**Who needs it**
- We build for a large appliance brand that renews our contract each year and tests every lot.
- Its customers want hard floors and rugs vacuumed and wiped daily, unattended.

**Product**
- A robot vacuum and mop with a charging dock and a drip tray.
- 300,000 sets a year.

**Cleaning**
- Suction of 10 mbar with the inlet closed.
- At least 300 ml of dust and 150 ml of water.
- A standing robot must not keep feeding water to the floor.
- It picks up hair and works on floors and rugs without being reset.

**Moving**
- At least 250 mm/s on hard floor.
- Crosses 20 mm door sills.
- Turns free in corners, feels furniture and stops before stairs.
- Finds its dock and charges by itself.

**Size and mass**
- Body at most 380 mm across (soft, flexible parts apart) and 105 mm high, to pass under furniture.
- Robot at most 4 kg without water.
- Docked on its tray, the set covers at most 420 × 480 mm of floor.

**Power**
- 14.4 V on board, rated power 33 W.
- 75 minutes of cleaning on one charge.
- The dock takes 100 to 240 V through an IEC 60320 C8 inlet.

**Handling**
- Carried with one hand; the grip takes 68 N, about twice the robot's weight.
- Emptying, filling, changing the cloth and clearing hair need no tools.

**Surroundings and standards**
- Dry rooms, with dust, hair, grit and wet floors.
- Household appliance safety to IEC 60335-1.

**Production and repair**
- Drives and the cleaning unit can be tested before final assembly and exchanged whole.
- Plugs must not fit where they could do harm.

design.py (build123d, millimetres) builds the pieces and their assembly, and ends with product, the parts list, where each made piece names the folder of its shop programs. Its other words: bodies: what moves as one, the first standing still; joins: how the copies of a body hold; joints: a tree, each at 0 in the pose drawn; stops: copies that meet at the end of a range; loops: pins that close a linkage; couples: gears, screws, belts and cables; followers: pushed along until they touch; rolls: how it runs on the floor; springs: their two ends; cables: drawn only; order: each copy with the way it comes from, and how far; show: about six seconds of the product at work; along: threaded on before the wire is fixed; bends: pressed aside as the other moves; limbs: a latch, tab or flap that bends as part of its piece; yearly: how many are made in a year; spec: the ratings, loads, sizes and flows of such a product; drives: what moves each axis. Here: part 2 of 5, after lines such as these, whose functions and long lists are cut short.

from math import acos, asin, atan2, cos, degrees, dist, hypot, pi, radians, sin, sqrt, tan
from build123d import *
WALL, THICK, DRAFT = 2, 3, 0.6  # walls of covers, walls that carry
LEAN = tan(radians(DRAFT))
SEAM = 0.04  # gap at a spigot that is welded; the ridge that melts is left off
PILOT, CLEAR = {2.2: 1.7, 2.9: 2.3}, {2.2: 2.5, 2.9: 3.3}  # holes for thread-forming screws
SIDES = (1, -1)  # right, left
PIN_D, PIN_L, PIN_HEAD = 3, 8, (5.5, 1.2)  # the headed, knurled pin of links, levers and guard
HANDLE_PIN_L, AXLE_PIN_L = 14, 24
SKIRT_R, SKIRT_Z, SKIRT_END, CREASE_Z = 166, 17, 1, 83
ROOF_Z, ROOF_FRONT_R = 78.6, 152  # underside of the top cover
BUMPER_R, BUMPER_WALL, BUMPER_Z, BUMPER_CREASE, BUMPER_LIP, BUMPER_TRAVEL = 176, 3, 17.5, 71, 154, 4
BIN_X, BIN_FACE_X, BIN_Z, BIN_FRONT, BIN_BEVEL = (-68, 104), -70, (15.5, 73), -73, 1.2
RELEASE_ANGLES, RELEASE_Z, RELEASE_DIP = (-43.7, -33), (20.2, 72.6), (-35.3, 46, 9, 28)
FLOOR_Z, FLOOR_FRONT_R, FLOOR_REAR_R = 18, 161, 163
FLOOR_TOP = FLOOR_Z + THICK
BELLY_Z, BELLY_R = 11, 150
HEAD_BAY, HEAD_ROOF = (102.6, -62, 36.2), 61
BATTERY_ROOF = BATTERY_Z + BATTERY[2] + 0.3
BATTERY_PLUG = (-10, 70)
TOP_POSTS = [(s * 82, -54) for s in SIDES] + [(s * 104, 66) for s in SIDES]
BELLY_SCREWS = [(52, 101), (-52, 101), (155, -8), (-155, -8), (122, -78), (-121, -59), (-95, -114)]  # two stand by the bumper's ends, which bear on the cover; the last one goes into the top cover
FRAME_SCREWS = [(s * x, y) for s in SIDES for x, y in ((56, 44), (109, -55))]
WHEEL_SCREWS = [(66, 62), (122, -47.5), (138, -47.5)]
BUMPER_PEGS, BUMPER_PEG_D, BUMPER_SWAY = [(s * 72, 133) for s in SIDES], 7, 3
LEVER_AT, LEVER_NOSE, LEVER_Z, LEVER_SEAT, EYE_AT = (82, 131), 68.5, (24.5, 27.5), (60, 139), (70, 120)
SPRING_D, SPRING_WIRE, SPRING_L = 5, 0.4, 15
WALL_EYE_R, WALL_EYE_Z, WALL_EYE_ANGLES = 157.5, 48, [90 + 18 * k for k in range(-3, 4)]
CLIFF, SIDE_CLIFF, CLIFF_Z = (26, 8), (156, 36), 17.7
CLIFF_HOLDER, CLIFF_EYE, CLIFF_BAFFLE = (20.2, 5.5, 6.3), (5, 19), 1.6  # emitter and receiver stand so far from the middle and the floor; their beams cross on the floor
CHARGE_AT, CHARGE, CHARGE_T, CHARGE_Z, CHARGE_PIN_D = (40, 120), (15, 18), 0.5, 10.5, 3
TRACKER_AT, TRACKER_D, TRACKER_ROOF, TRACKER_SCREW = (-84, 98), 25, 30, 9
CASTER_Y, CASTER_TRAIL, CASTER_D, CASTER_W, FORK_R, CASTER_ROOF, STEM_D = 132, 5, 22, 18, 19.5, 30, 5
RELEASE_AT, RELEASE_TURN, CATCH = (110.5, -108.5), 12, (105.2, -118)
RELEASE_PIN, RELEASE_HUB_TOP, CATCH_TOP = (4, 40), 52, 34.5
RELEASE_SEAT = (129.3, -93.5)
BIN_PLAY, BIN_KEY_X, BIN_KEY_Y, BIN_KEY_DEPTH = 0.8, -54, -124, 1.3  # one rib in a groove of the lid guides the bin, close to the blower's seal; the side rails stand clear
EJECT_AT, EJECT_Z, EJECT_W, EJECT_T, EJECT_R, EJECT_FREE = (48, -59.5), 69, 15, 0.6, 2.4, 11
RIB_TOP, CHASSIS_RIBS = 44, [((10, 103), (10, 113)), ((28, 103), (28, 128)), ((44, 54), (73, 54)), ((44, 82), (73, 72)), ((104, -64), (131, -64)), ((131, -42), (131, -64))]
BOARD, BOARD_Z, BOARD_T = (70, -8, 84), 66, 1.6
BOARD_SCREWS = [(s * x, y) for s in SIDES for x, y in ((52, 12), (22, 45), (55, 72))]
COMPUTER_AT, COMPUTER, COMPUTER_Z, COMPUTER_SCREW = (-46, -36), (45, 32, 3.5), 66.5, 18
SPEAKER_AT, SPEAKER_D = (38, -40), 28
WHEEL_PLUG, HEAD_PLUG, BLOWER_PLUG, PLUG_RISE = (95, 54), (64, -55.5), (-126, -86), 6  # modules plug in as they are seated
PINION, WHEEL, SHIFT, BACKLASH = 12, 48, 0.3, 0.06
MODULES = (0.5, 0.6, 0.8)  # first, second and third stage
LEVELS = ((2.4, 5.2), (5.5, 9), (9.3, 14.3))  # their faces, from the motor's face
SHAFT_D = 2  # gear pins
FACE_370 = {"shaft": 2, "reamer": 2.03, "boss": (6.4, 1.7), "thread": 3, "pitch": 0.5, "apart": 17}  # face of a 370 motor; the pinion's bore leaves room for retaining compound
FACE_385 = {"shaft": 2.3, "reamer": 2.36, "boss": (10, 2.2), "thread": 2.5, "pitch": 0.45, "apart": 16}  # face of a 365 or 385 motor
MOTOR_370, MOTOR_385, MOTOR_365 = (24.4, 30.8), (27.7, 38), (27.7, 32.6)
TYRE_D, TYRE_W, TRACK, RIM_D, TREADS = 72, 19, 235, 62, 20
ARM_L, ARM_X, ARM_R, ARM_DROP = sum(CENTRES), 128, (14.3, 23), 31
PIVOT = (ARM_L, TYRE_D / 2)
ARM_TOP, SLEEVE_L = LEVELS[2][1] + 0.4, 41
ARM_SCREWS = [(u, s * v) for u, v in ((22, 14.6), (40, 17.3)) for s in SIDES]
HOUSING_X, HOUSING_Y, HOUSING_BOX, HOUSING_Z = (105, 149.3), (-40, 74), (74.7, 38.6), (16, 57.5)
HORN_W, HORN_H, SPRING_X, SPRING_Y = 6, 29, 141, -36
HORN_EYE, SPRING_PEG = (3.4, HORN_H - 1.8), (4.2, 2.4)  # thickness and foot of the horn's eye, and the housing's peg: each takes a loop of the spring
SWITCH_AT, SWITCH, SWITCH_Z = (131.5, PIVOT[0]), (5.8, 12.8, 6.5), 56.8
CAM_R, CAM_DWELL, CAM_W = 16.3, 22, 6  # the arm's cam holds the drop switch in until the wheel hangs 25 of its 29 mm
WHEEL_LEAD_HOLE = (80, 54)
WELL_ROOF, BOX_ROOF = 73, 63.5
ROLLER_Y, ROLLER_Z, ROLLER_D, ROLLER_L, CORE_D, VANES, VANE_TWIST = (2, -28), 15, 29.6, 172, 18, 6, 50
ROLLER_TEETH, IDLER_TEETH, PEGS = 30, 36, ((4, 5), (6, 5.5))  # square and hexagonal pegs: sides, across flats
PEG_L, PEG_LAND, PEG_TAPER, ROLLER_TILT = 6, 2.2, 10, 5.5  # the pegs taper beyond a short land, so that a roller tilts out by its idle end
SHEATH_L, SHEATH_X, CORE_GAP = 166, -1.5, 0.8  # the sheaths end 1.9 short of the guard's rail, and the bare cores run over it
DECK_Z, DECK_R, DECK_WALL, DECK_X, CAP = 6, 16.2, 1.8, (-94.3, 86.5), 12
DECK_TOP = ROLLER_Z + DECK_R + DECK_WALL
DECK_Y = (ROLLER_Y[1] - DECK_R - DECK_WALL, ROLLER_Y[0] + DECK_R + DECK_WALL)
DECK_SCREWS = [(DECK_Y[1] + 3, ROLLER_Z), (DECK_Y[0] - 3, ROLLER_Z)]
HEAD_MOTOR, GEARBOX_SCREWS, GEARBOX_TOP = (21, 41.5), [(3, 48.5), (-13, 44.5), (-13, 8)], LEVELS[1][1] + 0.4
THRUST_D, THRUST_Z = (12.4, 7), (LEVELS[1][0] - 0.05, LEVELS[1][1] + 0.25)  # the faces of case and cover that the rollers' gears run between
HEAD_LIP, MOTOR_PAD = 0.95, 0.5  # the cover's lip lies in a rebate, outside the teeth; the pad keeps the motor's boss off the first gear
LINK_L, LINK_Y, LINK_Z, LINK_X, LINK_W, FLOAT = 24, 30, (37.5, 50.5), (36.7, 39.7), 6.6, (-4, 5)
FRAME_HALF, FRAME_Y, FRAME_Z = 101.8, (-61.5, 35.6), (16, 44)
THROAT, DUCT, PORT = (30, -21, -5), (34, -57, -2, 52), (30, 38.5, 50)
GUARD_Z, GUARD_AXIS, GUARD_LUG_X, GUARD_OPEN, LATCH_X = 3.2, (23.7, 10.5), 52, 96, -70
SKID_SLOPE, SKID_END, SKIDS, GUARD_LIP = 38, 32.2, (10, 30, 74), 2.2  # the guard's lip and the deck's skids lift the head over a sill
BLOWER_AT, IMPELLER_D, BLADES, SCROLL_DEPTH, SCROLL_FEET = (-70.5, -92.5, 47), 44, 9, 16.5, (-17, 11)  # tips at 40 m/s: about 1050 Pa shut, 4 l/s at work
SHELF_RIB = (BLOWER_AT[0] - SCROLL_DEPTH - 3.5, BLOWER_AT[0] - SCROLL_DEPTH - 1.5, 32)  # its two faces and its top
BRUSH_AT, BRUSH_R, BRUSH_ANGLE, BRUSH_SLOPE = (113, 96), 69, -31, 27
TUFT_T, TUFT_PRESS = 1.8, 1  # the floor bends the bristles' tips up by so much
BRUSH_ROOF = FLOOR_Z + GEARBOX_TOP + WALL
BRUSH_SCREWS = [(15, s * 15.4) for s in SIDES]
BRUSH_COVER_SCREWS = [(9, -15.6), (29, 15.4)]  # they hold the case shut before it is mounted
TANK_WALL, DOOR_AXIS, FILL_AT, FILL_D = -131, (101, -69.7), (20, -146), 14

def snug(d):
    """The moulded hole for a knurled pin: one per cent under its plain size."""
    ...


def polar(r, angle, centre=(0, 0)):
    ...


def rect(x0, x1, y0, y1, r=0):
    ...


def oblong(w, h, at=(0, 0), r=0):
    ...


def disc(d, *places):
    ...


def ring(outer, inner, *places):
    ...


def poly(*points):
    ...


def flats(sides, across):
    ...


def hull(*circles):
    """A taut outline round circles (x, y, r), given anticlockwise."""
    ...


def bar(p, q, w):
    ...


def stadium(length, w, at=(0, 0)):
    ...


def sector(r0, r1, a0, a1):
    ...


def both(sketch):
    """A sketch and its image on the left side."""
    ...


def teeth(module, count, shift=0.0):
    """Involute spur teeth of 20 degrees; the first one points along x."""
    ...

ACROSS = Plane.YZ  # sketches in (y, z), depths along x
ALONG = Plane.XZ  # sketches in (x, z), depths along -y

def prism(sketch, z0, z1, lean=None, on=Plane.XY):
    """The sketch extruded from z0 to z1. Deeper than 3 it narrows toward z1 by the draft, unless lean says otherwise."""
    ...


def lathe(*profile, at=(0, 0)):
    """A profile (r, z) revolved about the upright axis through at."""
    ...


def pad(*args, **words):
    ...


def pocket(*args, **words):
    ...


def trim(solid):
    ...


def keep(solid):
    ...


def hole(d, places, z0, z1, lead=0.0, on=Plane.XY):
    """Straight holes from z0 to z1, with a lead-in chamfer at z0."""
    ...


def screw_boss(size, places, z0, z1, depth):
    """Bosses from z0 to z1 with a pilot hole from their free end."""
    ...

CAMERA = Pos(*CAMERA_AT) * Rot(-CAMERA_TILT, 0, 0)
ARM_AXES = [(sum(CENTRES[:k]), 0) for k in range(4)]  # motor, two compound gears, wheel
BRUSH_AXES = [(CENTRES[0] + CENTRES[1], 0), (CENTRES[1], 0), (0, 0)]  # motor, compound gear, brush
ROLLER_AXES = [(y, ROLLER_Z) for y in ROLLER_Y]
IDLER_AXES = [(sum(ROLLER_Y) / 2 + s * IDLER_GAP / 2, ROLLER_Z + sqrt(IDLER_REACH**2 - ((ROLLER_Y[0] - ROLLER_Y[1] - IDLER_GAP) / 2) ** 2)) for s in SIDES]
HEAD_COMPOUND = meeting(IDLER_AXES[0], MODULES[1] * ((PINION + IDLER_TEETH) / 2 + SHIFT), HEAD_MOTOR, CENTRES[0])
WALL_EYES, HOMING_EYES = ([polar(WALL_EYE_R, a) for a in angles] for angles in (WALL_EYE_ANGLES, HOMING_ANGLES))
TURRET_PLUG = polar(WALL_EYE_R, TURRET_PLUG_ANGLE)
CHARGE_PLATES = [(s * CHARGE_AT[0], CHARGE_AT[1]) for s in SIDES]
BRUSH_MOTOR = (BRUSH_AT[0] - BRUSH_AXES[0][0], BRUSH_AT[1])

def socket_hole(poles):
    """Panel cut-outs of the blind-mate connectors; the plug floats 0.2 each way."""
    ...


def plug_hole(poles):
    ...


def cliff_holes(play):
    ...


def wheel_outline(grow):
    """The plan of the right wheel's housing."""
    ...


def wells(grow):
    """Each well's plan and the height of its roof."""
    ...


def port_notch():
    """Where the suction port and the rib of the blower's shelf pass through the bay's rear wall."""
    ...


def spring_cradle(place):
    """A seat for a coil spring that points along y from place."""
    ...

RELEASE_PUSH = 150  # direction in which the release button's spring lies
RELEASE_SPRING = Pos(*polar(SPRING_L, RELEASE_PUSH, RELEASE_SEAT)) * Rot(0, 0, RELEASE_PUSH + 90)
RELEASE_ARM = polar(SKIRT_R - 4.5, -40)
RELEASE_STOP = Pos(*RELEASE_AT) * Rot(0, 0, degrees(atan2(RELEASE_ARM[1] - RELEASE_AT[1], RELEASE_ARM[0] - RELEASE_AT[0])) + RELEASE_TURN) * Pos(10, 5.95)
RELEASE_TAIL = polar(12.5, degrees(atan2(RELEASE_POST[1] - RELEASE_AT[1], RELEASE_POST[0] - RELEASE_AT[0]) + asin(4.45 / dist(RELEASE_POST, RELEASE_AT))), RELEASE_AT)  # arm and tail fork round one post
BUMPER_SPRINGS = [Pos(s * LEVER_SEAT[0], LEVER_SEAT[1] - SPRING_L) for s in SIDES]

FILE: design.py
def make_chassis():
    head_top, battery_top = HEAD_ROOF + THICK, BATTERY_ROOF + THICK
    plan = (disc(2 * FLOOR_FRONT_R) & rect(-157.4, 157.4, 0, 200)) + (disc(2 * FLOOR_REAR_R) & rect(-159, 159, -200, 0)) + oblong(2 * SIDE_CLIFF[0] + 11, 31, (0, SIDE_CLIFF[1]), 5) + both(sector(150, FLOOR_REAR_R, -33, -14))
    plan -= rect(-124, BIN_X[1] + 0.4, -200, HEAD_BAY[1] - THICK) + rect(100, 125, -200, -113.5) + sector(159.5, 170, -47, -32.2)
    with BuildPart() as p:
        # floor, and the wells that stand on it
        pad(plan, FLOOR_Z, FLOOR_TOP)
        for outline, roof in wells(THICK):
            pad(outline, FLOOR_Z, roof + THICK)
        pocket(sector(150, 170, -47, -32.2) - disc(8, RELEASE_AT), FLOOR_TOP, RELEASE_Z[0] - 0.2)
        # the wells' corners leave the bumper its stroke from any side
        room = BUMPER_R - BUMPER_WALL - BUMPER_TRAVEL - 0.2
        keep(lathe((0, FLOOR_Z), (room, FLOOR_Z), (room - LEAN * 50, FLOOR_Z + 50), (room - 9.5, ROOF_Z), (0, ROOF_Z)).rotate(Axis.Z, -167))
        pocket(sector(room - 3, room + 1, 31, 50), FLOOR_Z, FLOOR_Z + 2.4)
        # front wall with the posts of the wall sensors; the bin's guide
        pad(sector(158.3, 160.5, 72, 108) + both(sector(158.3, 160.5, 31, 54)), FLOOR_TOP, WALL_EYE_Z - 4)
        pad(disc(5.8, *WALL_EYES, *HOMING_EYES, TURRET_PLUG), FLOOR_TOP, WALL_EYE_Z)
        pad(rect(BIN_X[1] + BIN_PLAY, BIN_X[1] + BIN_PLAY + WALL, -100, -68), FLOOR_TOP, 50)
        pocket(both(oblong(CLIFF[1] + 0.3, CLIFF[0] + 4, SIDE_CLIFF)), FLOOR_TOP, WELL_ROOF + THICK, -DRAFT)
        pad(both(Sketch([bar(*rib, 2).face() for rib in CHASSIS_RIBS])), FLOOR_TOP, RIB_TOP)
        for outline, roof in wells(0):
            pocket(outline, FLOOR_Z, roof)
        trim(port_notch())
        pocket(Sketch([Pos(*q) * Rot(0, 0, a) * flats(4, 2.5).face() for q, a in zip(WALL_EYES + HOMING_EYES, [*WALL_EYE_ANGLES, 90, 90])]), WALL_EYE_Z, WALL_EYE_Z - 3)
        # bosses for the modules and the bottom cover, all screwed from below
        below = FRAME_SCREWS + BELLY_SCREWS[:-1] + [(s * x, y) for s in SIDES for x, y in WHEEL_SCREWS]
        pad(disc(6.2, *below) + both(oblong(3, 3.6, (FRAME_SCREWS[1][0] - 3, FRAME_SCREWS[1][1]))), FLOOR_TOP, FLOOR_Z + 11)
        hole(PILOT[2.9], below, FLOOR_Z, FLOOR_Z + 9, 0.3)
        brush = [(BRUSH_AT[0] - u, BRUSH_AT[1] + v) for u, v in BRUSH_SCREWS]
        pad(disc(4.8, *brush), BRUSH_ROOF + THICK, BRUSH_ROOF + 7.5)
        hole(PILOT[2.2], brush, BRUSH_ROOF, BRUSH_ROOF + 6, 0.3)
        # posts of the top cover, the boards and the tracker
        screw_boss(2.9, TOP_POSTS[:2], head_top, ROOF_Z, 9)
        screw_boss(2.9, TOP_POSTS[2:], BOX_ROOF + THICK, ROOF_Z, 9)
        for k, foot in enumerate((head_top, FLOOR_TOP, FLOOR_TOP)):
            screw_boss(2.2, BOARD_SCREWS[k::3], foot, BOARD_Z, 6)
        screw_boss(2.2, [(COMPUTER_AT[0] + s * COMPUTER_SCREW, COMPUTER_AT[1]) for s in SIDES], head_top, COMPUTER_Z, COMPUTER_Z - HEAD_ROOF)
        screw_boss(2.2, [(TRACKER_AT[0] + s * TRACKER_SCREW, TRACKER_AT[1]) for s in SIDES], TRACKER_ROOF + THICK, TRACKER_ROOF + 6, 6)
        pad(ring(SPEAKER_D + 3, SPEAKER_D + 0.2, SPEAKER_AT), head_top, head_top + 3)
        add(prism(Sketch([oblong(1.6, 9, (x, -44)).face() for x in (-3, 0, 3)]), head_top, 76) & (CAMERA * prism(oblong(40, 60), -9, -30, 0)))
        # seat of the spring that throws the bin out
        x, y = EJECT_AT
        pad(oblong(EJECT_W + 3.5, 1.8, (x, y - 3)), head_top, EJECT_Z)
        pad(oblong(EJECT_W + 3.5, 1.8, (x, y - 3)) - oblong(EJECT_W + 0.3, 3, (x, y - 3)), EJECT_Z, EJECT_Z + 1)
        screw_boss(2.2, [EJECT_AT], head_top, EJECT_Z, 7)
        # the caster's bearing, with a lead-in for the stem's O-ring at each end
        pad(disc(9.4, (0, CASTER_Y)), CASTER_ROOF + THICK, CASTER_ROOF + 14)
        for mouth in (CASTER_ROOF + 14, CASTER_ROOF):
            hole(STEM_D + 0.2, [(0, CASTER_Y)], mouth, CASTER_ROOF + 7, 0.4)
        # pivots, spring seats and guide pegs of bumper and release button
        levers = [(s * LEVER_AT[0], LEVER_AT[1]) for s in SIDES]
        pad(disc(6.6, *levers) + disc(7.9, RELEASE_AT), FLOOR_TOP, LEVER_Z[0] - 0.2)
        hole(snug(PIN_D), levers, LEVER_Z[0] - 0.2, FLOOR_Z, 0.3)
        hole(RELEASE_PIN[0] + 0.05, [RELEASE_AT], LEVER_Z[0] - 0.2, FLOOR_Z + 1, 0.3)
        for place in (*BUMPER_SPRINGS, RELEASE_SPRING):
            spring_cradle(place)
        pad(RELEASE_STOP * disc(6), RELEASE_Z[0] - 0.2, LEVER_Z[1])
        pad(disc(BUMPER_PEG_D, *BUMPER_PEGS), FLOOR_Z, BUMPER_Z - WALL)
        pocket(disc(3, *BUMPER_PEGS), FLOOR_TOP, BUMPER_Z)
        pocket(both(oblong(2.5, 2.5, EYE_AT)), FLOOR_TOP, FLOOR_Z)
        # ribs that hold the charging plates down
        pad(both(oblong(CHARGE[0], CHARGE[1] + 8, CHARGE_AT) - oblong(CHARGE[0] - 3.6, CHARGE[1] + 4.4, CHARGE_AT)), FLOOR_Z, BELLY_Z + WALL + CHARGE_T)
        # openings for sensors, motors, plugs and leads
        pocket(cliff_holes(2 * SEAM), FLOOR_Z, FLOOR_TOP)
        hole(snug(CHARGE_PIN_D), CHARGE_PLATES, FLOOR_TOP, FLOOR_Z, 0.3)
        pocket(disc(10, TRACKER_AT), TRACKER_ROOF, TRACKER_ROOF + THICK)
        pocket(oblong(18, 12, BATTERY_PLUG, 1), BATTERY_ROOF, battery_top)
        pocket(Pos(*HEAD_PLUG) * Rot(0, 0, 90) * socket_hole(4) + disc(3, *(polar(8, a, SPEAKER_AT) for a in range(0, 360, 60))), HEAD_ROOF, head_top)
        pocket(both(Pos(*WHEEL_PLUG) * socket_hole(8)) + Pos(*BRUSH_MOTOR) * socket_hole(2), BOX_ROOF, BOX_ROOF + THICK)
    return p.part


def belly(low, high):
    """The dished shape of the bottom cover, between two heights over its underside."""
    return lathe((0, BELLY_Z + low), (BELLY_R, BELLY_Z + low), (FLOOR_REAR_R, BELLY_Z + 4.4 + low), (FLOOR_REAR_R, BELLY_Z + 4.4 + high), (BELLY_R, BELLY_Z + high), (0, BELLY_Z + high))


def make_bottom_cover():
    top = BELLY_Z + WALL
    with BuildPart() as p:
        add(belly(0, WALL))
        pocket(rect(-200, 200, SKIRT_END, 200), BUMPER_Z - WALL - 0.3, 30, 0)
        # ribs on the webs between head and wheels, rails under the bin, screw cups
        pad(both(bar((HEAD_BAY[0] + 0.6, -56), (HEAD_BAY[0] + 0.6, 70), 2)), top, FRAME_Z[0] - 0.3)
        pad(rect(BIN_X[0], BIN_X[0] + 3, -126, -76) + rect(BIN_X[1] - 3.6, BIN_X[1] - 0.6, -104, -76), top, BIN_Z[0] - 0.2)
        pad(disc(9.6, *BELLY_SCREWS), top, FLOOR_Z)
        trim(belly(-4, 0))
        pocket(disc(6.4, *BELLY_SCREWS), BELLY_Z, FLOOR_Z - WALL)
        hole(CLEAR[2.9], BELLY_SCREWS, FLOOR_Z - WALL, FLOOR_Z)
        # openings: head, wheels, bin, caster, brush, sensors, charging plates, exhaust
        openings = [rect(-200, 200, SKIRT_END, 200) - disc(2 * 158), rect(-FRAME_HALF + 1.5, FRAME_HALF - 1.5, -60, 33, 3), both(rect(106, 147.2, -39, 54, 4)),
                    rect(BIN_X[0] + 3.2, BIN_X[1] - 3.8, -200, -58), rect(BIN_X[0] - 2.6, BIN_X[1] + 0.6, -200, -100) - disc(2 * 149),
                    disc(2 * FORK_R + 3, (0, CASTER_Y)), disc(24, BRUSH_AT), disc(TRACKER_D, TRACKER_AT), cliff_holes(0.6), both(oblong(CHARGE[0] + 0.4, CHARGE[1] + 0.4, CHARGE_AT)),
                    both(oblong(17, CLIFF[0] + 1, (SIDE_CLIFF[0] + 4.2, SIDE_CLIFF[1]))), both(sector(157, 170, -28.4, -21.6)), rect(-14, 14, CASTER_Y + 10, 170),
                    Sketch([rect(x, x + 3, -79, -66).face() for x in range(-120, -74, 5)])]
        for opening in openings:
            pocket(opening, BELLY_Z - 1, FLOOR_Z + 1, 0)
        pocket(Sketch([oblong(3, 3, (x, y), 0.6).face() for x in range(-20, 21, 5) for y in range(86, 107, 5)]), BELLY_Z, BELLY_Z + 0.6)
    return p.part


def make_cliff_window():
    with BuildPart() as p:
        pad(stadium(CLIFF[0] + 3, CLIFF[1]), FLOOR_TOP, FLOOR_TOP + 1.5)
        pad(stadium(*CLIFF), FLOOR_TOP, CLIFF_Z - 1.2)
        pocket(oblong(CLIFF_HOLDER[0] + 0.2, CLIFF_HOLDER[1] + 0.2), FLOOR_TOP + 1.5, CLIFF_Z)
        pocket(oblong(CLIFF_BAFFLE + 0.1, CLIFF_HOLDER[1] + 0.08), CLIFF_Z, CLIFF_Z - 1.2)  # the holder's baffle parts the pane
    return p.part


CLIFF_TOE = degrees(atan2(*CLIFF_EYE))


def cliff_eye(side):
    """The place of an emitter or receiver in its window: the origin is its tip, and z points away from the floor."""
    return Pos(side * CLIFF_EYE[0], 0, CLIFF_EYE[1]) * Rot(0, side * CLIFF_TOE, 0)


def make_cliff_holder():
    """Black, with a channel for each eye: they see each other only by way of a floor 10 to 45 mm below."""
    w, t, h = CLIFF_HOLDER
    with BuildPart() as p:
        pad(rect(-w / 2, w / 2, CLIFF_Z, CLIFF_Z + h) + rect(-CLIFF_BAFFLE / 2, CLIFF_BAFFLE / 2, CLIFF_Z - 1.2, CLIFF_Z), -t / 2, t / 2, on=ALONG)
        pocket(both(Pos(*CLIFF_EYE) * Rot(0, 0, -CLIFF_TOE) * oblong(3.06, 14)) + rect(-1.8, 1.8, CLIFF_Z + 1.4, CLIFF_Z + h - 1.4), t / 2, -1.5, on=ALONG)
    return p.part


def bent_strip(points, t, r, width):
    """A strip of thickness t along a centre line in (y, z), with inside radius r at its bends."""
    with BuildPart() as p:
        with BuildSketch(Plane.YZ):
            with BuildLine() as line:
                FilletPolyline(*points, radius=r + t / 2)
                offset(line.wire(), t / 2, side=Side.LEFT, closed=False, mode=Mode.REPLACE)
                offset(line.wire(), t, side=Side.LEFT)
            make_face()
        extrude(amount=width / 2, both=True)
    return p.part


CHARGE_LINE = [(s * y, z + CHARGE_T / 2) for s in (-1, 1) for y, z in ((CHARGE[1] / 2 + 4, BELLY_Z + WALL - CHARGE_Z), ((CHARGE[1] - CHARGE_T) / 2, BELLY_Z + WALL - CHARGE_Z), ((CHARGE[1] - CHARGE_T) / 2, 0))[::-s]]


def make_charging_plate():
    with BuildPart() as p:
        add(bent_strip(CHARGE_LINE, CHARGE_T, CHARGE_T, CHARGE[0]))
    return p.part


def caster_bore():
    return prism(disc(snug(3), (-CASTER_TRAIL, CASTER_D / 2)), -40, 40, 0, ACROSS)


def make_caster_fork():
    z = CASTER_D / 2
    with BuildPart() as p:
        add(lathe((FORK_R - 1.8, 14), (FORK_R, 14), (FORK_R - 0.4, 22), (FORK_R - 6, 28.6), (5, 28.6), (5, CASTER_ROOF - 0.1), (0, CASTER_ROOF - 0.1), (0, 26.8), (FORK_R - 6.8, 26.8), (FORK_R - 2.2, 21.4)))
        pad(disc(9), 26.8, STEM_Z)
        # the cheeks run on forward as skids, which lift the roller onto a sill
        skid = poly((-CASTER_TRAIL - 5, 28), (-CASTER_TRAIL - 5, z - 3.5), (-CASTER_TRAIL, 4.5), (1, 4.5), (15, 14.5), (15, 28))
        add(prism(both(rect(CASTER_W / 2 + 0.2, CASTER_W / 2 + 3, -CASTER_TRAIL - 4, 14.6)), 27.2, 4) & prism(skid, -20, 20, 0, ACROSS))
        keep(lathe((0, 0), (FORK_R, 0), (FORK_R, 14), (FORK_R - 0.4, 22), (FORK_R - 6, 28.6), (5, 28.6), (5, CASTER_ROOF), (0, CASTER_ROOF)))
        hole(snug(STEM_D), [(0, 0)], STEM_Z, CASTER_ROOF - 0.1, 0.4)
        trim(caster_bore())
    return p.part


def make_caster_roller():
    r, w = CASTER_D / 2, CASTER_W / 2
    with BuildPart() as p:
        with BuildSketch(Plane.XZ):
            with BuildLine():
                tread = ThreePointArc((r - 3, -w), (r, 0), (r - 3, w))
                Polyline(tread @ 1, (1.68, w), (1.58, 0), (1.68, -w), tread @ 0)
            make_face()
        revolve(axis=Axis.Z)
        for s in SIDES:
            trim(lathe((3.3, s * w), (r - 4.4, s * w), (r - 4.5, s * 1), (3.4, s * 1)))
    return p.part


def headed(d, length, head):
    with BuildPart() as p:
        add(lathe((0, head[1]), (head[0] / 2 - 0.3, head[1]), (head[0] / 2, head[1] - 0.3), (head[0] / 2, 0), (d / 2, 0), (d / 2, 0.4 - length), (d / 2 - 0.3, -length), (0, -length)))
    return p.part


STEM_Z, STEM_L, STEM_HEAD, DETENT = 24, 24.5, (7, 1.2), (4, 0.8)  # the O-ring over the chassis' boss lets the caster be pulled out
STEM_GROOVE = [STEM_Z - CASTER_ROOF - 14 - z for z in (1.4, 0.1)]


def make_caster_stem():
    with BuildPart() as p:
        add(headed(STEM_D, STEM_L, STEM_HEAD))
        pocket(ring(STEM_D + 1, DETENT[0]), *STEM_GROOVE)
    return p.part


def make_pin():
    return headed(PIN_D, PIN_L, PIN_HEAD)


def make_handle_pin():
    return headed(PIN_D, HANDLE_PIN_L, PIN_HEAD)


def make_caster_axle():
    return headed(PIN_D, AXLE_PIN_L, PIN_HEAD)


RELEASE_FACING = sum(RELEASE_ANGLES) / 2  # the button's own x points this way
CATCH_WAY = degrees(atan2(CATCH[1] - RELEASE_AT[1], CATCH[0] - RELEASE_AT[0])) + 90  # the catch's face is square to the line from the pivot


EJECT_LINE = [(y - EJECT_AT[1], z - EJECT_Z + EJECT_T / 2) for y, z in ((-66.5, 22), (DOOR_AXIS[1] + 1.15, 27), (HEAD_BAY[1] - THICK - 1, EJECT_Z), (EJECT_AT[1] + 3.5, EJECT_Z))]


def make_eject_spring():  # bent 8 further than it sits: 16 N on the door throw the released bin out far enough to grip
    with BuildPart() as p:
        add(bent_strip(EJECT_LINE, EJECT_T, EJECT_R, EJECT_W))
        hole(CLEAR[2.2], [(0, 0)], -1, 2)
    return p.part


def release_dip():
    angle, z, w, h = RELEASE_DIP
    return prism(bar((polar(SKIRT_R, angle - RELEASE_FACING)[1], z - (h - w) / 2), (polar(SKIRT_R, angle - RELEASE_FACING)[1], z + (h - w) / 2), w), SKIRT_R + 1, SKIRT_R - 3, 12, ACROSS)


def make_release_button():
    own = Rot(0, 0, -RELEASE_FACING)
    (a0, a1), (z0, z1) = RELEASE_ANGLES, RELEASE_Z
    with BuildPart() as p:
        skin = own * (sector(SKIRT_R - 2.6, SKIRT_R, a0, a1) + sector(SKIRT_R - 4.8, SKIRT_R - 1, RELEASE_DIP[0] - 2.1, RELEASE_DIP[0] + 1.7))
        pad(skin, LEVER_Z[0], z1)
        pad(skin, LEVER_Z[0], z0)
        edge = polar(SKIRT_R, a1 - RELEASE_FACING)[1]
        keep(prism(rect(-60, edge - 0.35, -20, z1, 8) + rect(-60, edge + 1, -20, z1 - 8), 140, 180, 0, ACROSS))
        # arm, tail, hook, spring seat, hub and web
        hook = poly(CATCH, polar(2.2, CATCH_WAY, CATCH), polar(3, 180, RELEASE_AT), polar(3, 0, RELEASE_AT), (CATCH[0] + 4.4, CATCH[1] - 1.2), (CATCH[0] + 1.8, CATCH[1] - 2.8))
        seat = Pos(*RELEASE_SEAT) * Rot(0, 0, RELEASE_PUSH) * (rect(-4.4, 0, -3.5, 3.5) + rect(0, 2.5, -1.2, 1.2))
        pad(own * (hook + bar(RELEASE_AT, RELEASE_ARM, 6) + bar(RELEASE_AT, RELEASE_TAIL, 3) + sector(SKIRT_R - 6, SKIRT_R - 1, -41, -34) + seat), *LEVER_Z)
        pad(own * hook, LEVER_Z[1], CATCH_TOP)
        pad(own * (disc(8.2, RELEASE_AT) + bar(RELEASE_AT, polar(SKIRT_R - 2, -40), 2.6)), LEVER_Z[0], RELEASE_HUB_TOP)
        pocket(own * disc(RELEASE_PIN[0] + 0.15, RELEASE_AT), LEVER_Z[0], RELEASE_HUB_TOP, -DRAFT)
        trim(release_dip())
    return p.part


# ================================================================ gears
def pinion(face):
    with BuildPart() as p:
        pad(teeth(MODULES[0], PINION, SHIFT), LEVELS[0][0] - 0.1, LEVELS[0][1] + 0.1, 0)
        hole(face["reamer"], [(0, 0)], 0, 6)
    return p.part


def make_pinion():
    return pinion(FACE_370)

def make_roller_pinion():
    return pinion(FACE_385)


def compound(stage):
    """A wheel of one stage with the pinion of the next."""
    (z0, z1), (_, z2) = LEVELS[stage], LEVELS[stage + 1]
    root = MODULES[stage] * (WHEEL - 3.1)
    with BuildPart() as p:
        pad(teeth(MODULES[stage], WHEEL, -SHIFT), z0, z1, 0)
        pad(teeth(MODULES[stage + 1], PINION, SHIFT), z1, z2, 0)
        pocket(ring(root - 3, 7), z0, z1 - 1.6)
        hole(SHAFT_D + 0.15, [(0, 0)], z0, z2, 0.2)
    return p.part


def make_first_gear():
    return compound(0)


def make_second_gear():
    return compound(1)


AXLE_D, AXLE_SQUARE, AXLE_END = 10, 6.6, -12


def make_wheel_gear():
    z0, z1 = LEVELS[2]
    with BuildPart() as p:
        pad(teeth(MODULES[2], WHEEL, -SHIFT), z0, z1, 0)
        pocket(ring(31.5, 12) - [Rot(0, 0, a) * oblong(40, 1.5) for a in (0, 60, 120)], z1, z0 + 2)
        pad(disc(AXLE_D), z0, -0.5)
        pad(flats(4, AXLE_SQUARE), -0.5, AXLE_END)
        pad(disc(8.6), z1, ARM_TOP + WALL)
        pocket(disc(5.2), ARM_TOP + WALL, 0.5)
        hole(PILOT[2.9], [(0, 0)], AXLE_END, AXLE_END + 9, 0.3)
    return p.part


BRUSH_SQUARE, BRUSH_END = 4.6, BRUSH_ROOF - 10.5


def make_brush_gear():
    z0, z1 = LEVELS[1]
    with BuildPart() as p:
        pad(teeth(MODULES[1], WHEEL, -SHIFT), z0, z1, 0)
        pocket(ring(23.5, 9) - [Rot(0, 0, a) * rect(0, 15, -0.7, 0.7) for a in (0, 120, 240)], z0, z1 - 1.6)
        pad(disc(5), z0, 2.5)
        pad(disc(7), z1, BRUSH_ROOF - 14.5)
        pad(flats(4, BRUSH_SQUARE), BRUSH_ROOF - 14.5, BRUSH_END)
        pocket(disc(2.6), 2.5, z1 + 2)
        # the stud that the brush's soft hub snaps over
        add(lathe((0, BRUSH_END), (1.5, BRUSH_END), (1.5, BRUSH_END + 2.05), (1.95, BRUSH_END + 2.4), (1.2, BRUSH_END + 3.7), (0, BRUSH_END + 3.7)))
    return p.part


def make_idler():
    with BuildPart() as p:
        pad(teeth(MODULES[1], IDLER_TEETH), *LEVELS[1], 0)
        pocket(ring(17, 5.5), LEVELS[1][1], LEVELS[1][0] + 1.6)
        hole(SHAFT_D + 0.15, [(0, 0)], *LEVELS[1], 0.2)
    return p.part


def roller_gear(sides, across):
    with BuildPart() as p:
        pad(teeth(MODULES[1], ROLLER_TEETH), *LEVELS[1], 0)
        pad(disc(9), LEVELS[1][0], 0)
        pad(disc(4), LEVELS[1][1], GEARBOX_TOP + WALL)
        pocket(flats(sides, across + 0.25), 0, PEG_L + 0.5)
    return p.part


def make_square_gear():
    return roller_gear(*PEGS[0])


def make_hex_gear():
    return roller_gear(*PEGS[1])


def motor_seat(at, face=FACE_370, z0=0, z1=WALL, turn=90):
    hole(face["boss"][0] + 0.1, [at], z0, z1)
    hole(face["thread"] + 0.3, [polar(s * face["apart"] / 2, turn, at) for s in SIDES], z0, z1)


PIN_FLOOR, ARM_PIN, GEAR_PIN = 1, 16, 10


def gear_post(at, level, d=4.6):
    """The boss that a gear of that level runs on, with the blind seat of its pin."""
    pad(disc(d, at), WALL, LEVELS[level][0] - 0.15)
    hole(SHAFT_D + 0.05, [at], LEVELS[level][0] - 0.15, PIN_FLOOR)


def pin_cap(at, level, z, pin):
    """The same in a cover that starts at z: it shuts the pin in."""
    pad(disc(4.6, at), z, LEVELS[level][1] + 0.15)
    pad(disc(4.6, at), z + WALL, PIN_FLOOR + pin + 1.2)
    hole(SHAFT_D + 0.05, [at], LEVELS[level][1] + 0.15, PIN_FLOOR + pin + 0.1, 0.3)


def gear_case(outline, top):
    """An open box of that outline, from the motor's face up."""
    pad(outline(0), 0, top)
    pocket(outline(1.7), top, WALL)


def lip(outline, top, bosses=(), inset=1.85):
    """The lap that locates a cover and keeps dust out."""
    pad(outline(inset) - outline(inset + 0.9) - bosses, top, top - 0.35)


# ================================================================ drive wheel module
def arm_outline(inset):
    return hull((0, 0, ARM_R[0] - inset), (ARM_L, 0, ARM_R[1] - inset))


def make_arm_case():
    with BuildPart() as p:
        gear_case(arm_outline, ARM_TOP)
        pad(disc(2 * ARM_R[0] - 0.1), 0, -SLEEVE_L)
        pocket(disc(MOTOR_370[0] + 0.1), 0, -SLEEVE_L, -DRAFT)
        # cam of the drop switch, on both sides so that the case serves left and right
        cam = sector(ARM_R[0] - 1, CAM_R, 82, 90 + CAM_DWELL) + poly(polar(ARM_R[0] - 1, 90 + CAM_DWELL), polar(CAM_R, 90 + CAM_DWELL), polar(ARM_R[0] - 1, 110 + CAM_DWELL))
        pad(cam + cam.mirror(Plane.XZ), 0, CAM_W)
        motor_seat(ARM_AXES[0])
        gear_post(ARM_AXES[1], 0)
        gear_post(ARM_AXES[2], 1)
        pad(disc(14, ARM_AXES[3]), WALL, LEVELS[2][0] - 0.15)
        pocket(disc(AXLE_D + 0.2, ARM_AXES[3]), LEVELS[2][0], 0)
        screw_boss(2.2, ARM_SCREWS, WALL, ARM_TOP, 7.5)
    return p.part


def arm_cover(up):
    """The outer half of the arm, with the horn for the spring on the side that is up."""
    z, out = ARM_TOP, ARM_TOP + WALL
    with BuildPart() as p:
        pad(arm_outline(0.15) + rect(-HORN_W / 2, HORN_W / 2, 0, up * (HORN_H + 3.5)), z, out)
        pad(rect(-HORN_W / 2, HORN_W / 2, up * (ARM_R[0] + 1.2), up * (HORN_H + 3.5)), z, SPRING_X - ARM_X - 3.5)
        pad(rect(-HORN_W / 2, HORN_W / 2, 0, up * 19), out, out + 1.6)  # rib over the horn's neck
        eye = rect(-HORN_W, HORN_W, up * HORN_EYE[1], up * (HORN_H + 4))
        pocket(eye, out, z)
        pocket(eye, SPRING_X - ARM_X - 3.5, z - HORN_EYE[0])
        lip(arm_outline, z, disc(5.6, *ARM_SCREWS))
        hole(2.6, [(0, up * HORN_H), (0, up * 24)], out, 5)
        pad(disc(8), z, 9)
        pad(disc(8), out, out + 2)
        hole(snug(4), [(0, 0)], out + 2, 9, 0.3)
        pin_cap(ARM_AXES[1], 1, z, ARM_PIN)
        pin_cap(ARM_AXES[2], 2, z, ARM_PIN)
        hole(8.8, [ARM_AXES[3]], z, out, 0.3)
        hole(CLEAR[2.2], ARM_SCREWS, z, out)
    return p.part


def make_right_arm_cover():
    return arm_cover(-1)


def make_left_arm_cover():
    return arm_cover(1)


CAP_END = HOUSING_BOX[0] + WALL + 0.5 - ARM_X
CAP_HOLE = 7.5


def make_motor_cap():
    bore = MOTOR_370[0] + 0.1 + 2 * LEAN * (SLEEVE_L - 1.2)
    with BuildPart() as p:
        pad(disc(27.6), -SLEEVE_L, -SLEEVE_L - 1.6)
        pad(ring(bore - 2 * SEAM, bore - 2.6), -SLEEVE_L, -SLEEVE_L + 2.4)
        pad(disc(7.6), -SLEEVE_L - 1.6, CAP_END)
        hole(snug(4), [(0, 0)], CAP_END, CAP_END + 8.5, 0.3)
        hole(6, [(0, CAP_HOLE)], -SLEEVE_L, -SLEEVE_L - 1.6)
    return p.part


def pivot_rod(side):
    return prism(disc(4.2, PIVOT), 0, 180 * side, 0, ACROSS)


def make_right_wheel_housing():
    z0, z1 = HOUSING_Z
    rise = z1 - PIVOT[1]
    slot_end = PIVOT[0] - rise * tan(radians(ARM_DROP)) - HORN_W / 2 / cos(radians(ARM_DROP))
    with BuildPart() as p:
        pad(wheel_outline(0), z0, z1)
        pad(bar(WHEEL_SCREWS[0], (HOUSING_BOX[0], WHEEL_SCREWS[0][1]), 9) + rect(WHEEL_SCREWS[1][0] - 4.5, WHEEL_SCREWS[2][0] + 4.5, -52, HOUSING_Y[0] + 1, 2), z0, FLOOR_Z)
        pocket(wheel_outline(-1.8), z0, z1 - WALL)
        # post and peg for the spring's loop, which the chassis' roof keeps on
        shoulder = PIVOT[1] + HORN_H - WHEEL_SPRING[1] / 2
        pad(rect(SPRING_X - 4, SPRING_X + 4, HOUSING_Y[0] + 0.6, SPRING_Y + LEAN * (shoulder - z1)), z1, shoulder)
        pad(stadium(*SPRING_PEG, (SPRING_X, SPRING_Y - SPRING_PEG[1] / 2)), shoulder, WELL_ROOF - 0.6)
        pocket(oblong(SWITCH[0] + 0.1, SWITCH[1] + 0.1, SWITCH_AT), z1, SWITCH_Z)  # the chassis' roof backs the switch
        # openings for wheel, horn, plunger, plug and leads; the ends of the horn's slot stop the arm
        pocket(rect(107.5, 146.8, -33, 35, 2) + rect(SPRING_X - 4.2, ARM_X + ARM_TOP + WALL + 0.6, slot_end, PIVOT[0] + HORN_W / 2)
               + disc(3.4, SWITCH_AT) + Pos(*WHEEL_PLUG) * plug_hole(8) + oblong(10, 16, (WHEEL_LEAD_HOLE[0] + 2.6, WHEEL_LEAD_HOLE[1]), 2), z1 - WALL, z1)
        hole(CLEAR[2.9], WHEEL_SCREWS, z0, FLOOR_Z)
        trim(pivot_rod(1))
    return p.part


def make_left_wheel_housing():
    right = make_right_wheel_housing()
    with BuildPart() as p:
        add(mirror(right, Plane.YZ, mode=Mode.PRIVATE))
    return p.part


WHEEL_IN, WHEEL_OUT = TRACK / 2 - TYRE_W / 2 - ARM_X, TRACK / 2 + TYRE_W / 2 - ARM_X


def tyre_keys(play):
    return Sketch([Pos(*polar(RIM_D / 2, a)) * Rot(0, 0, a) * oblong(2.4 + play, 3 + play).face() for a in range(0, 360, 45)])


def make_wheel_hub():
    with BuildPart() as p:
        pad(disc(RIM_D) + tyre_keys(0), WHEEL_IN, WHEEL_OUT)
        pocket(ring(RIM_D - 4.4, 13) - [Rot(0, 0, a) * oblong(70, 1.3) for a in (0, 60, 120)], WHEEL_OUT, WHEEL_IN + WALL)
        pad(disc(12.5), WHEEL_OUT, -0.5)
        pocket(flats(4, AXLE_SQUARE + 0.05), -0.5, AXLE_END)
        pocket(disc(7.5), WHEEL_IN, AXLE_END - WALL)
        hole(CLEAR[2.9], [(0, 0)], AXLE_END - WALL, AXLE_END)
    return p.part


def make_tyre():
    mid = (WHEEL_IN + WHEEL_OUT) / 2
    with BuildPart() as p:
        pad(ring(TYRE_D, RIM_D - 1.2), WHEEL_IN, WHEEL_OUT, 0)  # stretched on
        pocket(tyre_keys(0), WHEEL_IN, WHEEL_OUT, 0)
        for step, z in ((0.25, WHEEL_IN), (0.75, WHEEL_OUT)):  # two staggered rows of blocks
            pocket(Sketch([Rot(0, 0, (k + step) * 360 / TREADS) * rect(TYRE_D / 2 - 2, TYRE_D, -2.1, 2.1).face() for k in range(TREADS)]), z, mid, 0)
    return p.part


def spring(d, wire, length):
    with BuildPart() as p:
        pad(ring(d, d - 2 * wire), 0, length, 0)
    return p.part


WHEEL_SPRING = (7, 0.9, PIVOT[0] - HORN_W / 2 - SPRING_Y)


def make_wheel_spring():
    return spring(*WHEEL_SPRING)


def make_return_spring():
    return spring(SPRING_D, SPRING_WIRE, SPRING_L)


# ================================================================ side brush
def brush_outline(inset):
    return hull((0, 0, 18 - inset), (*BRUSH_AXES[0], 14.5 - inset))


def make_brush_case():
    with BuildPart() as p:
        gear_case(brush_outline, GEARBOX_TOP)
        pad(disc(5.2, *BRUSH_SCREWS), 0, GEARBOX_TOP)
        pocket(disc(CLEAR[2.2], *BRUSH_SCREWS), 0, GEARBOX_TOP, -DRAFT)
        screw_boss(2.2, BRUSH_COVER_SCREWS, 0, GEARBOX_TOP, 6)
        motor_seat(BRUSH_AXES[0])
        gear_post(BRUSH_AXES[1], 0)
        pad(disc(8.6), WALL, LEVELS[1][0] - 0.15)
        hole(5.2, [(0, 0)], LEVELS[1][0] - 0.15, 2.4, 0.3)
    return p.part


def make_brush_cover():
    z, out = GEARBOX_TOP, GEARBOX_TOP + WALL
    with BuildPart() as p:
        pad(brush_outline(0.1) + disc(5.2, *BRUSH_SCREWS, *BRUSH_COVER_SCREWS), z, out)
        lip(brush_outline, z, disc(7, *BRUSH_SCREWS, *BRUSH_COVER_SCREWS))
        pad(ring(22, 19), out, out + 2)  # hair shield
        pad(disc(10.4), out, out + 1)
        hole(7.2, [(0, 0)], z, out + 1, 0.3)
        pin_cap(BRUSH_AXES[1], 1, z, GEAR_PIN)
        hole(CLEAR[2.2], BRUSH_SCREWS + BRUSH_COVER_SCREWS, z, out)
    return p.part


BRUSH_KNEE = (15, 9 - 6 * tan(radians(BRUSH_SLOPE)))
BRUSH_LINE = [(9, 9), BRUSH_KNEE, (BRUSH_R, TUFT_T / 2 - TUFT_PRESS)]  # radius and height of an arm's middle


def brush_height(r):
    (r0, z0), (r1, z1) = BRUSH_LINE[1:]
    return z0 + (z1 - z0) * (r - r0) / (r1 - r0)


def make_tuft():
    with BuildPart() as p:
        loft([Plane.YZ.offset(r) * oblong(w, TUFT_T, (0, brush_height(r)), 0.6) for r, w in ((27, 2.6), (BRUSH_R, 6))])
    return p.part


def make_brush_hub():
    line = [(7, 9), *BRUSH_LINE[:2], (34, brush_height(34))]
    tuft = make_tuft()
    with BuildPart() as p:
        add(lathe((0, 6.5), (8, 6.5), (10, 9), (9, 14.5), (0, 14.5)))
        arm = prism(poly(*((r, z - 1.7) for r, z in line), *((r, z + 1.7) for r, z in line[::-1])), -2.7, 2.7, 0, ALONG)
        add([Rot(0, 0, a) * arm for a in (0, 120, 240)])
        trim([Rot(0, 0, a) * tuft for a in (0, 120, 240)])
        pocket(ring(15, 9.4), 14.5, 9.5)
        pocket(Rot(0, 0, HUB_SQUARE) * flats(4, BRUSH_SQUARE + 0.05), 14.5, 10.5)
        hole(5, [(0, 0)], 6.5, 8.5)
        hole(3.1, [(0, 0)], 10.5, 8.5, 0.3)
    return p.part


# ================================================================ cleaning head
LINK_EARS = (LINK_X[1] + 0.2, LINK_X[1] + 4.6)
LINK_DECK_Y = LINK_Y - LINK_L


def link_rods(y):
    return prism(disc(snug(PIN_D), *((y, z) for z in LINK_Z)), -140, 140, 0, ACROSS)


def port(y0, y1):
    return prism(rect(-PORT[0], PORT[0], PORT[1], PORT[2], 3), -y0, -y1, 0, ALONG)


def make_head_frame():
    (y0, y1), (z0, z1) = FRAME_Y, FRAME_Z
    sag = asin(-FLOAT[0] / LINK_L)
    x, y, _ = BLOWER_AT
    with BuildPart() as p:
        pad(rect(-FRAME_HALF, FRAME_HALF, y0, y1, 3) - rect(-FRAME_HALF + 1.8, FRAME_HALF - 1.8, y0 + 2.2, y1 - WALL, 1.5), z0, z1)
        pad(rect(-PORT[0] - 12, PORT[0] + 12, y0, y0 + 2.2), z0, HEAD_ROOF - 3, 0.52)
        trim(port(y0 + 4, y0 - 4))
        pocket(rect(LINK_EARS[1] + 1, FRAME_HALF - 1.2, y1 - 6, y1 + 1), z1, z0 + 11)  # room for the roller motor
        # ears of the links, and the shelves that end their fall
        pad(both(rect(*LINK_EARS, LINK_Y - 4.5, y1)), z0, LINK_Z[1] + 4.2)
        pad(both(rect(LINK_X[0] + 0.4, LINK_EARS[0] + 1, LINK_Y - 7.15, y1 - 1)), z0, LINK_Z[0] - 7 * tan(sag) - LINK_W / 2 / cos(sag))
        pocket(both(rect(LINK_X[0] + 2.2, LINK_EARS[1] - 1.8, LINK_Y - 3, y1 - 2.4)), z0, LINK_Z[0] - 7)
        trim(link_rods(LINK_Y))
        # hollow tower of the plug
        seat = HEAD_ROOF - PLUG_RISE
        pad(rect(HEAD_PLUG[0] - 9, HEAD_PLUG[0] + 9, y0, HEAD_PLUG[1] + 5.4), z0, seat, 0.56)
        pocket(oblong(14.4, 7.2, HEAD_PLUG), z0, seat - WALL)
        pocket(Pos(*HEAD_PLUG) * Rot(0, 0, 90) * plug_hole(4), seat - WALL, seat)
        # screw lugs, and the ribbed shelf of the blower
        pad(both(bar(FRAME_SCREWS[0], (FRAME_SCREWS[0][0], y1 + 3), 9) + bar(FRAME_SCREWS[1], (FRAME_HALF + 3.2, FRAME_SCREWS[1][1]), 9)) + rect(SHELF_RIB[0] - 0.5, x, y - SCROLL_FEET[1] - 3.5, y0 + 1, 1), z0, FLOOR_Z)
        pad(rect(*SHELF_RIB[:2], y - SCROLL_FEET[1] - 2.5, y0 + 1), FLOOR_Z, SHELF_RIB[2])
        hole(CLEAR[2.9], FRAME_SCREWS, z0, FLOOR_Z)
        hole(CLEAR[2.2], [(x - 9, y - u) for u in SCROLL_FEET], z0, FLOOR_Z)
    return p.part


def make_link():
    with BuildPart() as p:
        pad(bar((0, 0), (-LINK_L, 0), LINK_W), 0, LINK_X[1] - LINK_X[0])
        hole(PIN_D + 0.15, [(0, 0), (-LINK_L, 0)], 0, LINK_X[1] - LINK_X[0])
    return p.part


def arch(r, x0, x1):
    """The roof over both rollers, from x0 to x1."""
    section = hull((*ROLLER_AXES[1], r), (*ROLLER_AXES[0], r)) & rect(-100, 100, ROLLER_Z, 100)
    splay = LEAN * (ROLLER_Z - DECK_Z)
    section += poly((ROLLER_Y[1] - r - splay, DECK_Z), (ROLLER_Y[0] + r + splay, DECK_Z), (ROLLER_Y[0] + r, ROLLER_Z), (ROLLER_Y[1] - r, ROLLER_Z))
    return prism(section, x0, x1, 0, ACROSS)


def deck_room():
    return arch(DECK_R, -100, 100) & prism(rect(DECK_X[0] + DECK_WALL, 99, -60, 40), DECK_Z, 40)


def guard_rod():
    return Part([prism(disc(snug(PIN_D), GUARD_AXIS), s * (GUARD_LUG_X - 4), s * 130, 0, ACROSS).solid() for s in SIDES])


def under_skids(back=0.0):
    """All that lies ahead of the head's ramp, or of one set back from it."""
    y, run = DECK_Y[1] - back, 20
    rise = lambda v: (y + v, GUARD_Z + v * tan(radians(SKID_SLOPE)))
    return prism(poly(rise(-2), (y + run, rise(-2)[1]), rise(run)), -110, 110, 0, ACROSS)


def guard_eyes():
    """Open eyes: pushed past its stop with 5 N, the guard springs off its pins before its frame yields."""
    y, z = GUARD_AXIS
    return prism(disc(PIN_D + 0.2, GUARD_AXIS) + oblong(PIN_D - 0.3, 4, (y, z + 2)), -130, 130, 0, ACROSS)


def deck_pilots():
    return prism(disc(PILOT[2.2], *DECK_SCREWS), DECK_X[1] - 6, 130, 0, ACROSS)


def make_deck():
    x0, x1 = DECK_X
    with BuildPart() as p:
        add(arch(DECK_R + DECK_WALL, -100, 100) & prism(rect(x0, x1, -60, 40), DECK_Z, 40, 0.52))
        # towers of the links, ears of gearbox and guard, skids, ledge of the latch
        pad(both(rect(*LINK_EARS, LINK_DECK_Y - 4.3, LINK_DECK_Y + 4.3)), DECK_TOP - 3, HEAD_ROOF - FLOAT[1])
        pad(rect(x1 - 8, x1, DECK_Y[0] - 6.3, DECK_Y[1] + 6.3), DECK_Z, ROLLER_Z + 3, 0.52)
        pad(both(rect(GUARD_LUG_X + 3.2, GUARD_LUG_X + 8.4, DECK_Y[1] - 1, GUARD_AXIS[0] + 3.2)), DECK_Z, GUARD_AXIS[1] + 3.3)
        pad(both(Sketch([rect(x - 0.8, x + 0.8, DECK_Y[1] - 1, SKID_END).face() for x in (*SKIDS, GUARD_LUG_X + 5.8)])), DECK_Z, GUARD_AXIS[1] + 3.8)
        trim(under_skids(0.2))
        pad(rect(LATCH_X - 6, LATCH_X + 6, DECK_Y[0] - 2, DECK_Y[0] + 1), DECK_Z, DECK_Z + 3)
        trim(deck_room())
        pocket(rect(x1 - 6.2, x1 - 1.8, DECK_Y[0] - 4.5, DECK_Y[0]), DECK_Z, ROLLER_Z - 2.6)
        # slots of the rollers' end caps
        for y in ROLLER_Y:
            cheeks = Sketch([rect(x0 + 1, -ROLLER_L / 2 - 0.6, y + s * (CAP / 2 - 0.07), y + s * (CAP / 2 + 1.8)).face() for s in SIDES])
            add(prism(cheeks, DECK_TOP, DECK_Z + 1) & arch(DECK_R + 1, -100, 100))
            pad(rect(x0 + 1, -ROLLER_L / 2 - 0.6, y - 0.8, y + 0.8), DECK_TOP - 1, ROLLER_Z + CAP / 2 + 0.1)
        pocket(rect(-THROAT[0] - 1.5, THROAT[0] + 1.5, THROAT[1] - 1.5, THROAT[2] + 1.5), DECK_TOP, DECK_TOP - 3)
        trim([link_rods(LINK_DECK_Y), guard_rod(), deck_pilots()])
    return p.part


def throat(z0, z1):
    return prism(rect(-THROAT[0], THROAT[0], THROAT[1], THROAT[2]), z0, z1, 0)


def make_plenum():
    half, rear, front, top = DUCT
    with BuildPart() as p:
        add(prism(rect(-half, half, DECK_TOP - 5, top), -rear, -front, on=ALONG) & prism(oblong(200, 200), DECK_TOP, 70, 0))
        pad(rect(-half - 4, half + 4, DECK_TOP, top + 3.5), -rear, -rear - WALL, on=ALONG)
        pocket(rect(-half + 1.8, half - 1.8, DECK_TOP + 1.5, top - 1.8, 1), -rear, -front + 1.6, on=ALONG)
        pad(rect(-THROAT[0] - 1.5 + SEAM, THROAT[0] + 1.5 - SEAM, THROAT[1] - 1.5 + SEAM, THROAT[2] + 1.5 - SEAM), DECK_TOP, DECK_TOP - DECK_WALL)
        trim(throat(DECK_TOP - 3, DECK_TOP + 2.6))
    return p.part


def gasket(outline, t):
    with BuildPart() as p:
        pad(outline, 0, t, 0)
    return p.part


PLENUM_SEAL = ((-DUCT[0] - 4, DUCT[0] + 4, DECK_TOP, DUCT[3] + 3.5), (-DUCT[0] + 2, DUCT[0] - 2, DECK_TOP + 3.5, DUCT[3] - 2), 2.2)  # it runs 0.3 clear of the frame, a narrow gap that only its nap closes: the deck sinks by its 3 N


def make_plenum_seal():
    return gasket(rect(*PLENUM_SEAL[0], 1) - rect(*PLENUM_SEAL[1], 1), PLENUM_SEAL[2])


def gearbox_outline(inset):
    return hull(*((*at, r - inset) for at, r in ((ROLLER_AXES[1], 11.9), (ROLLER_AXES[0], 11.9), (HEAD_COMPOUND, 15), (HEAD_MOTOR, 13.6), (IDLER_AXES[1], 13.8))))


HEAD_MOTOR_TURN = 140


def make_gearbox_case():
    with BuildPart() as p:
        gear_case(gearbox_outline, GEARBOX_TOP)
        plate = (hull((*ROLLER_AXES[1], DECK_R + DECK_WALL), (*ROLLER_AXES[0], DECK_R + DECK_WALL)) & rect(-100, 100, DECK_Z + 0.2, 100)) + bar(*DECK_SCREWS, 7)
        pad(plate, 0, WALL)
        hole(CLEAR[2.2], DECK_SCREWS, 0, WALL)
        pad(disc(MOTOR_385[0] - 2, HEAD_MOTOR), 0, -MOTOR_PAD)
        motor_seat(HEAD_MOTOR, FACE_385, -MOTOR_PAD, turn=HEAD_MOTOR_TURN)
        gear_post(HEAD_COMPOUND, 0)
        for at in IDLER_AXES:
            gear_post(at, 1, d=4)
        # bearings of the rollers' gears; the front one is open where the first gear passes
        toward = degrees(atan2(HEAD_COMPOUND[1] - ROLLER_Z, HEAD_COMPOUND[0] - ROLLER_Y[0]))
        pad(disc(THRUST_D[0], *ROLLER_AXES), WALL, THRUST_Z[0])
        hole(9.2, ROLLER_AXES, THRUST_Z[0], 0, 0.3)
        pocket(Pos(*ROLLER_AXES[0]) * sector(3, THRUST_D[0] / 2 + 1, toward - 40, toward + 40), THRUST_Z[0], WALL)
        screw_boss(2.2, GEARBOX_SCREWS, WALL, GEARBOX_TOP, 6)
        pocket(gearbox_outline(HEAD_LIP - 0.15) - gearbox_outline(HEAD_LIP + 1.05), GEARBOX_TOP, GEARBOX_TOP - 0.45)
    return p.part


def make_gearbox_cover():
    z, out = GEARBOX_TOP, GEARBOX_TOP + WALL
    with BuildPart() as p:
        pad(gearbox_outline(0.1), z, out)
        lip(gearbox_outline, z, inset=HEAD_LIP)
        for at in (HEAD_COMPOUND, *IDLER_AXES):
            pin_cap(at, 1, z, GEAR_PIN)
        pad(disc(THRUST_D[1], *ROLLER_AXES), z, THRUST_Z[1])
        hole(4.2, ROLLER_AXES, THRUST_Z[1], out, 0.3)
        hole(CLEAR[2.2], GEARBOX_SCREWS, z, out)
    return p.part


SHEATH_BORE = CORE_D - 0.5


def roller_sheath(end_d, waist_d, twist):
    """A rubber tube with vanes that run in a V toward its middle."""
    half = SHEATH_L / 2
    vane = Sketch([Rot(0, 0, k * 360 / VANES) * poly((9.6, -0.9), (ROLLER_D / 2, -0.6), (ROLLER_D / 2, 0.6), (9.6, 0.9)).face() for k in range(VANES)])
    with BuildPart() as p:
        add(lathe((SHEATH_BORE / 2, -half), (end_d / 2, -half), (waist_d / 2, 0), (end_d / 2, half), (SHEATH_BORE / 2, half)))
        for s in SIDES:
            add([Solid.make_loft([Pos(0, 0, s * (half - 1) * k / 4) * Rot(0, 0, twist * (k / 4 - 0.5) + 30) * f.outer_wire() for k in range(5)]) for f in vane.faces()])
    return p.part


def make_front_sheath():
    return roller_sheath(24, 21.5, VANE_TWIST)


def make_rear_sheath():
    return roller_sheath(23, 23, -VANE_TWIST)


CORE_WALL, CORE_L = 1.5, ROLLER_L - 3


def make_roller_core():
    with BuildPart() as p:
        pad(ring(CORE_D, CORE_D - 2 * CORE_WALL), -CORE_L / 2, CORE_L / 2, 0)
    return p.part


def roller_plug(peg, length, land=None):
    """Its face is a shallow cone, which clears the gearbox when the roller tilts."""
    bore, r = CORE_D - 2 * CORE_WALL, CORE_D / 2 - 0.2
    with BuildPart() as p:
        add(lathe((0, 0), (r, 0), (r, 0.8), (4.4, 1.5), (0, 1.5)))
        pad(ring(bore - SEAM, bore - 3.2), 0, -6)
        pad(peg, 1.5, 1.5 + (land or length))
        if land:
            pad(peg, 1.5 + land, 1.5 + length, PEG_TAPER)
        pocket(disc(2), 0, length - 1.5)
    return p.part


def make_square_plug():
    return roller_plug(flats(*PEGS[0]), PEG_L, PEG_LAND)


def make_hex_plug():
    return roller_plug(flats(*PEGS[1]), PEG_L, PEG_LAND)


def make_idle_plug():
    return roller_plug(disc(5), 5.6)


def make_end_cap():
    with BuildPart() as p:
        pad(oblong(CAP, CAP, r=2), 0, 6)
        pocket(oblong(CAP - 2.6, CAP - 2.6, r=1) - disc(7.4), 6, 1.5)
        hole(5.2, [(0, 0)], 0, 6, 0.3)
    return p.part


LATCH_Y = (DECK_Y[0] - 10.6, DECK_Y[0] - 2.3)  # rear face of the fixed leg, front face of the free one
LATCH_TOP, LATCH_T, LATCH_W, LATCH_Z = 23, 1.4, 9, DECK_Z + 3.4  # the barb clicks in 0.4 over the ledge


def make_guard():
    (y0, y1), (ay, az) = DECK_Y, GUARD_AXIS
    with BuildPart() as p:
        plate = rect(DECK_X[0], DECK_X[1] - 0.3, y0, y1 + GUARD_LIP, 2) + rect(LATCH_X - 9, LATCH_X + 9, LATCH_Y[0] - 1.8, y0 + 2) + both(rect(GUARD_LUG_X, GUARD_LUG_X + 3, y1 - 1, ay + 5.05))
        opening = rect(-ROLLER_L / 2 - 0.4, ROLLER_L / 2 - 2.6, y0 + 3.5, y1 - 3.5) - [rect(x - 2, x + 2, y, y + 3.4) for x in range(-75, 76, 15) for y in (y0 + 2.3, y1 - 5.7)]
        pad(plate - opening, GUARD_Z, DECK_Z)
        # hinge lugs, whose tails stop the open guard
        lug = disc(6.4, GUARD_AXIS) + rect(ay, ay + 6, 0, az + 3.2) + rect(ay - 3.2, ay + 1, 0, az)
        add(prism(both(rect(GUARD_LUG_X, GUARD_LUG_X + 3, ay - 3.15, ay + 5.05)), DECK_Z, az + 4) & prism(lug, -70, 70, 0, ACROSS))
        trim([guard_eyes(), under_skids()])
        pocket(disc(CORE_D + 2 * CORE_GAP, *ROLLER_AXES), 0, DECK_X[1], 0, ACROSS)  # scallops in the rail, under the rollers' cores
        # posts under the end caps; seat and window of the latch
        pad(Sketch([rect(DECK_X[0] + 3, -ROLLER_L / 2 - 2, y - 4, y + 4).face() for y in ROLLER_Y]), DECK_Z, ROLLER_Z - CAP / 2 - 0.1)
        pocket(oblong(LATCH_W + 2 * SEAM, LATCH_T + 2 * SEAM, (LATCH_X, LATCH_Y[0] + LATCH_T / 2)) + rect(LATCH_X - 5.2, LATCH_X + 5.2, LATCH_Y[1] - 5, LATCH_Y[1] + 0.3), GUARD_Z, DECK_Z)
    return p.part


def make_latch():
    (y0, y1), t = LATCH_Y, LATCH_T
    r = (y1 - y0) / 2
    bend = (y0 + r, LATCH_TOP - r)
    section = (ring(2 * r, 2 * (r - t), bend) & rect(y0 - 1, y1 + 1, bend[1], 40)) + rect(y0, y0 + t, GUARD_Z, bend[1]) + rect(y1 - t, y1, GUARD_Z - 0.8, bend[1])
    with BuildPart() as p:
        section += poly((y1 - 0.1, LATCH_Z), (y1 + 1.3, LATCH_Z), (y1 + 1.3, LATCH_Z + 0.5), (y1 - 0.1, LATCH_Z + 3))
        for s in SIDES:
            pad(section, 0, s * LATCH_W / 2)
    return p.part
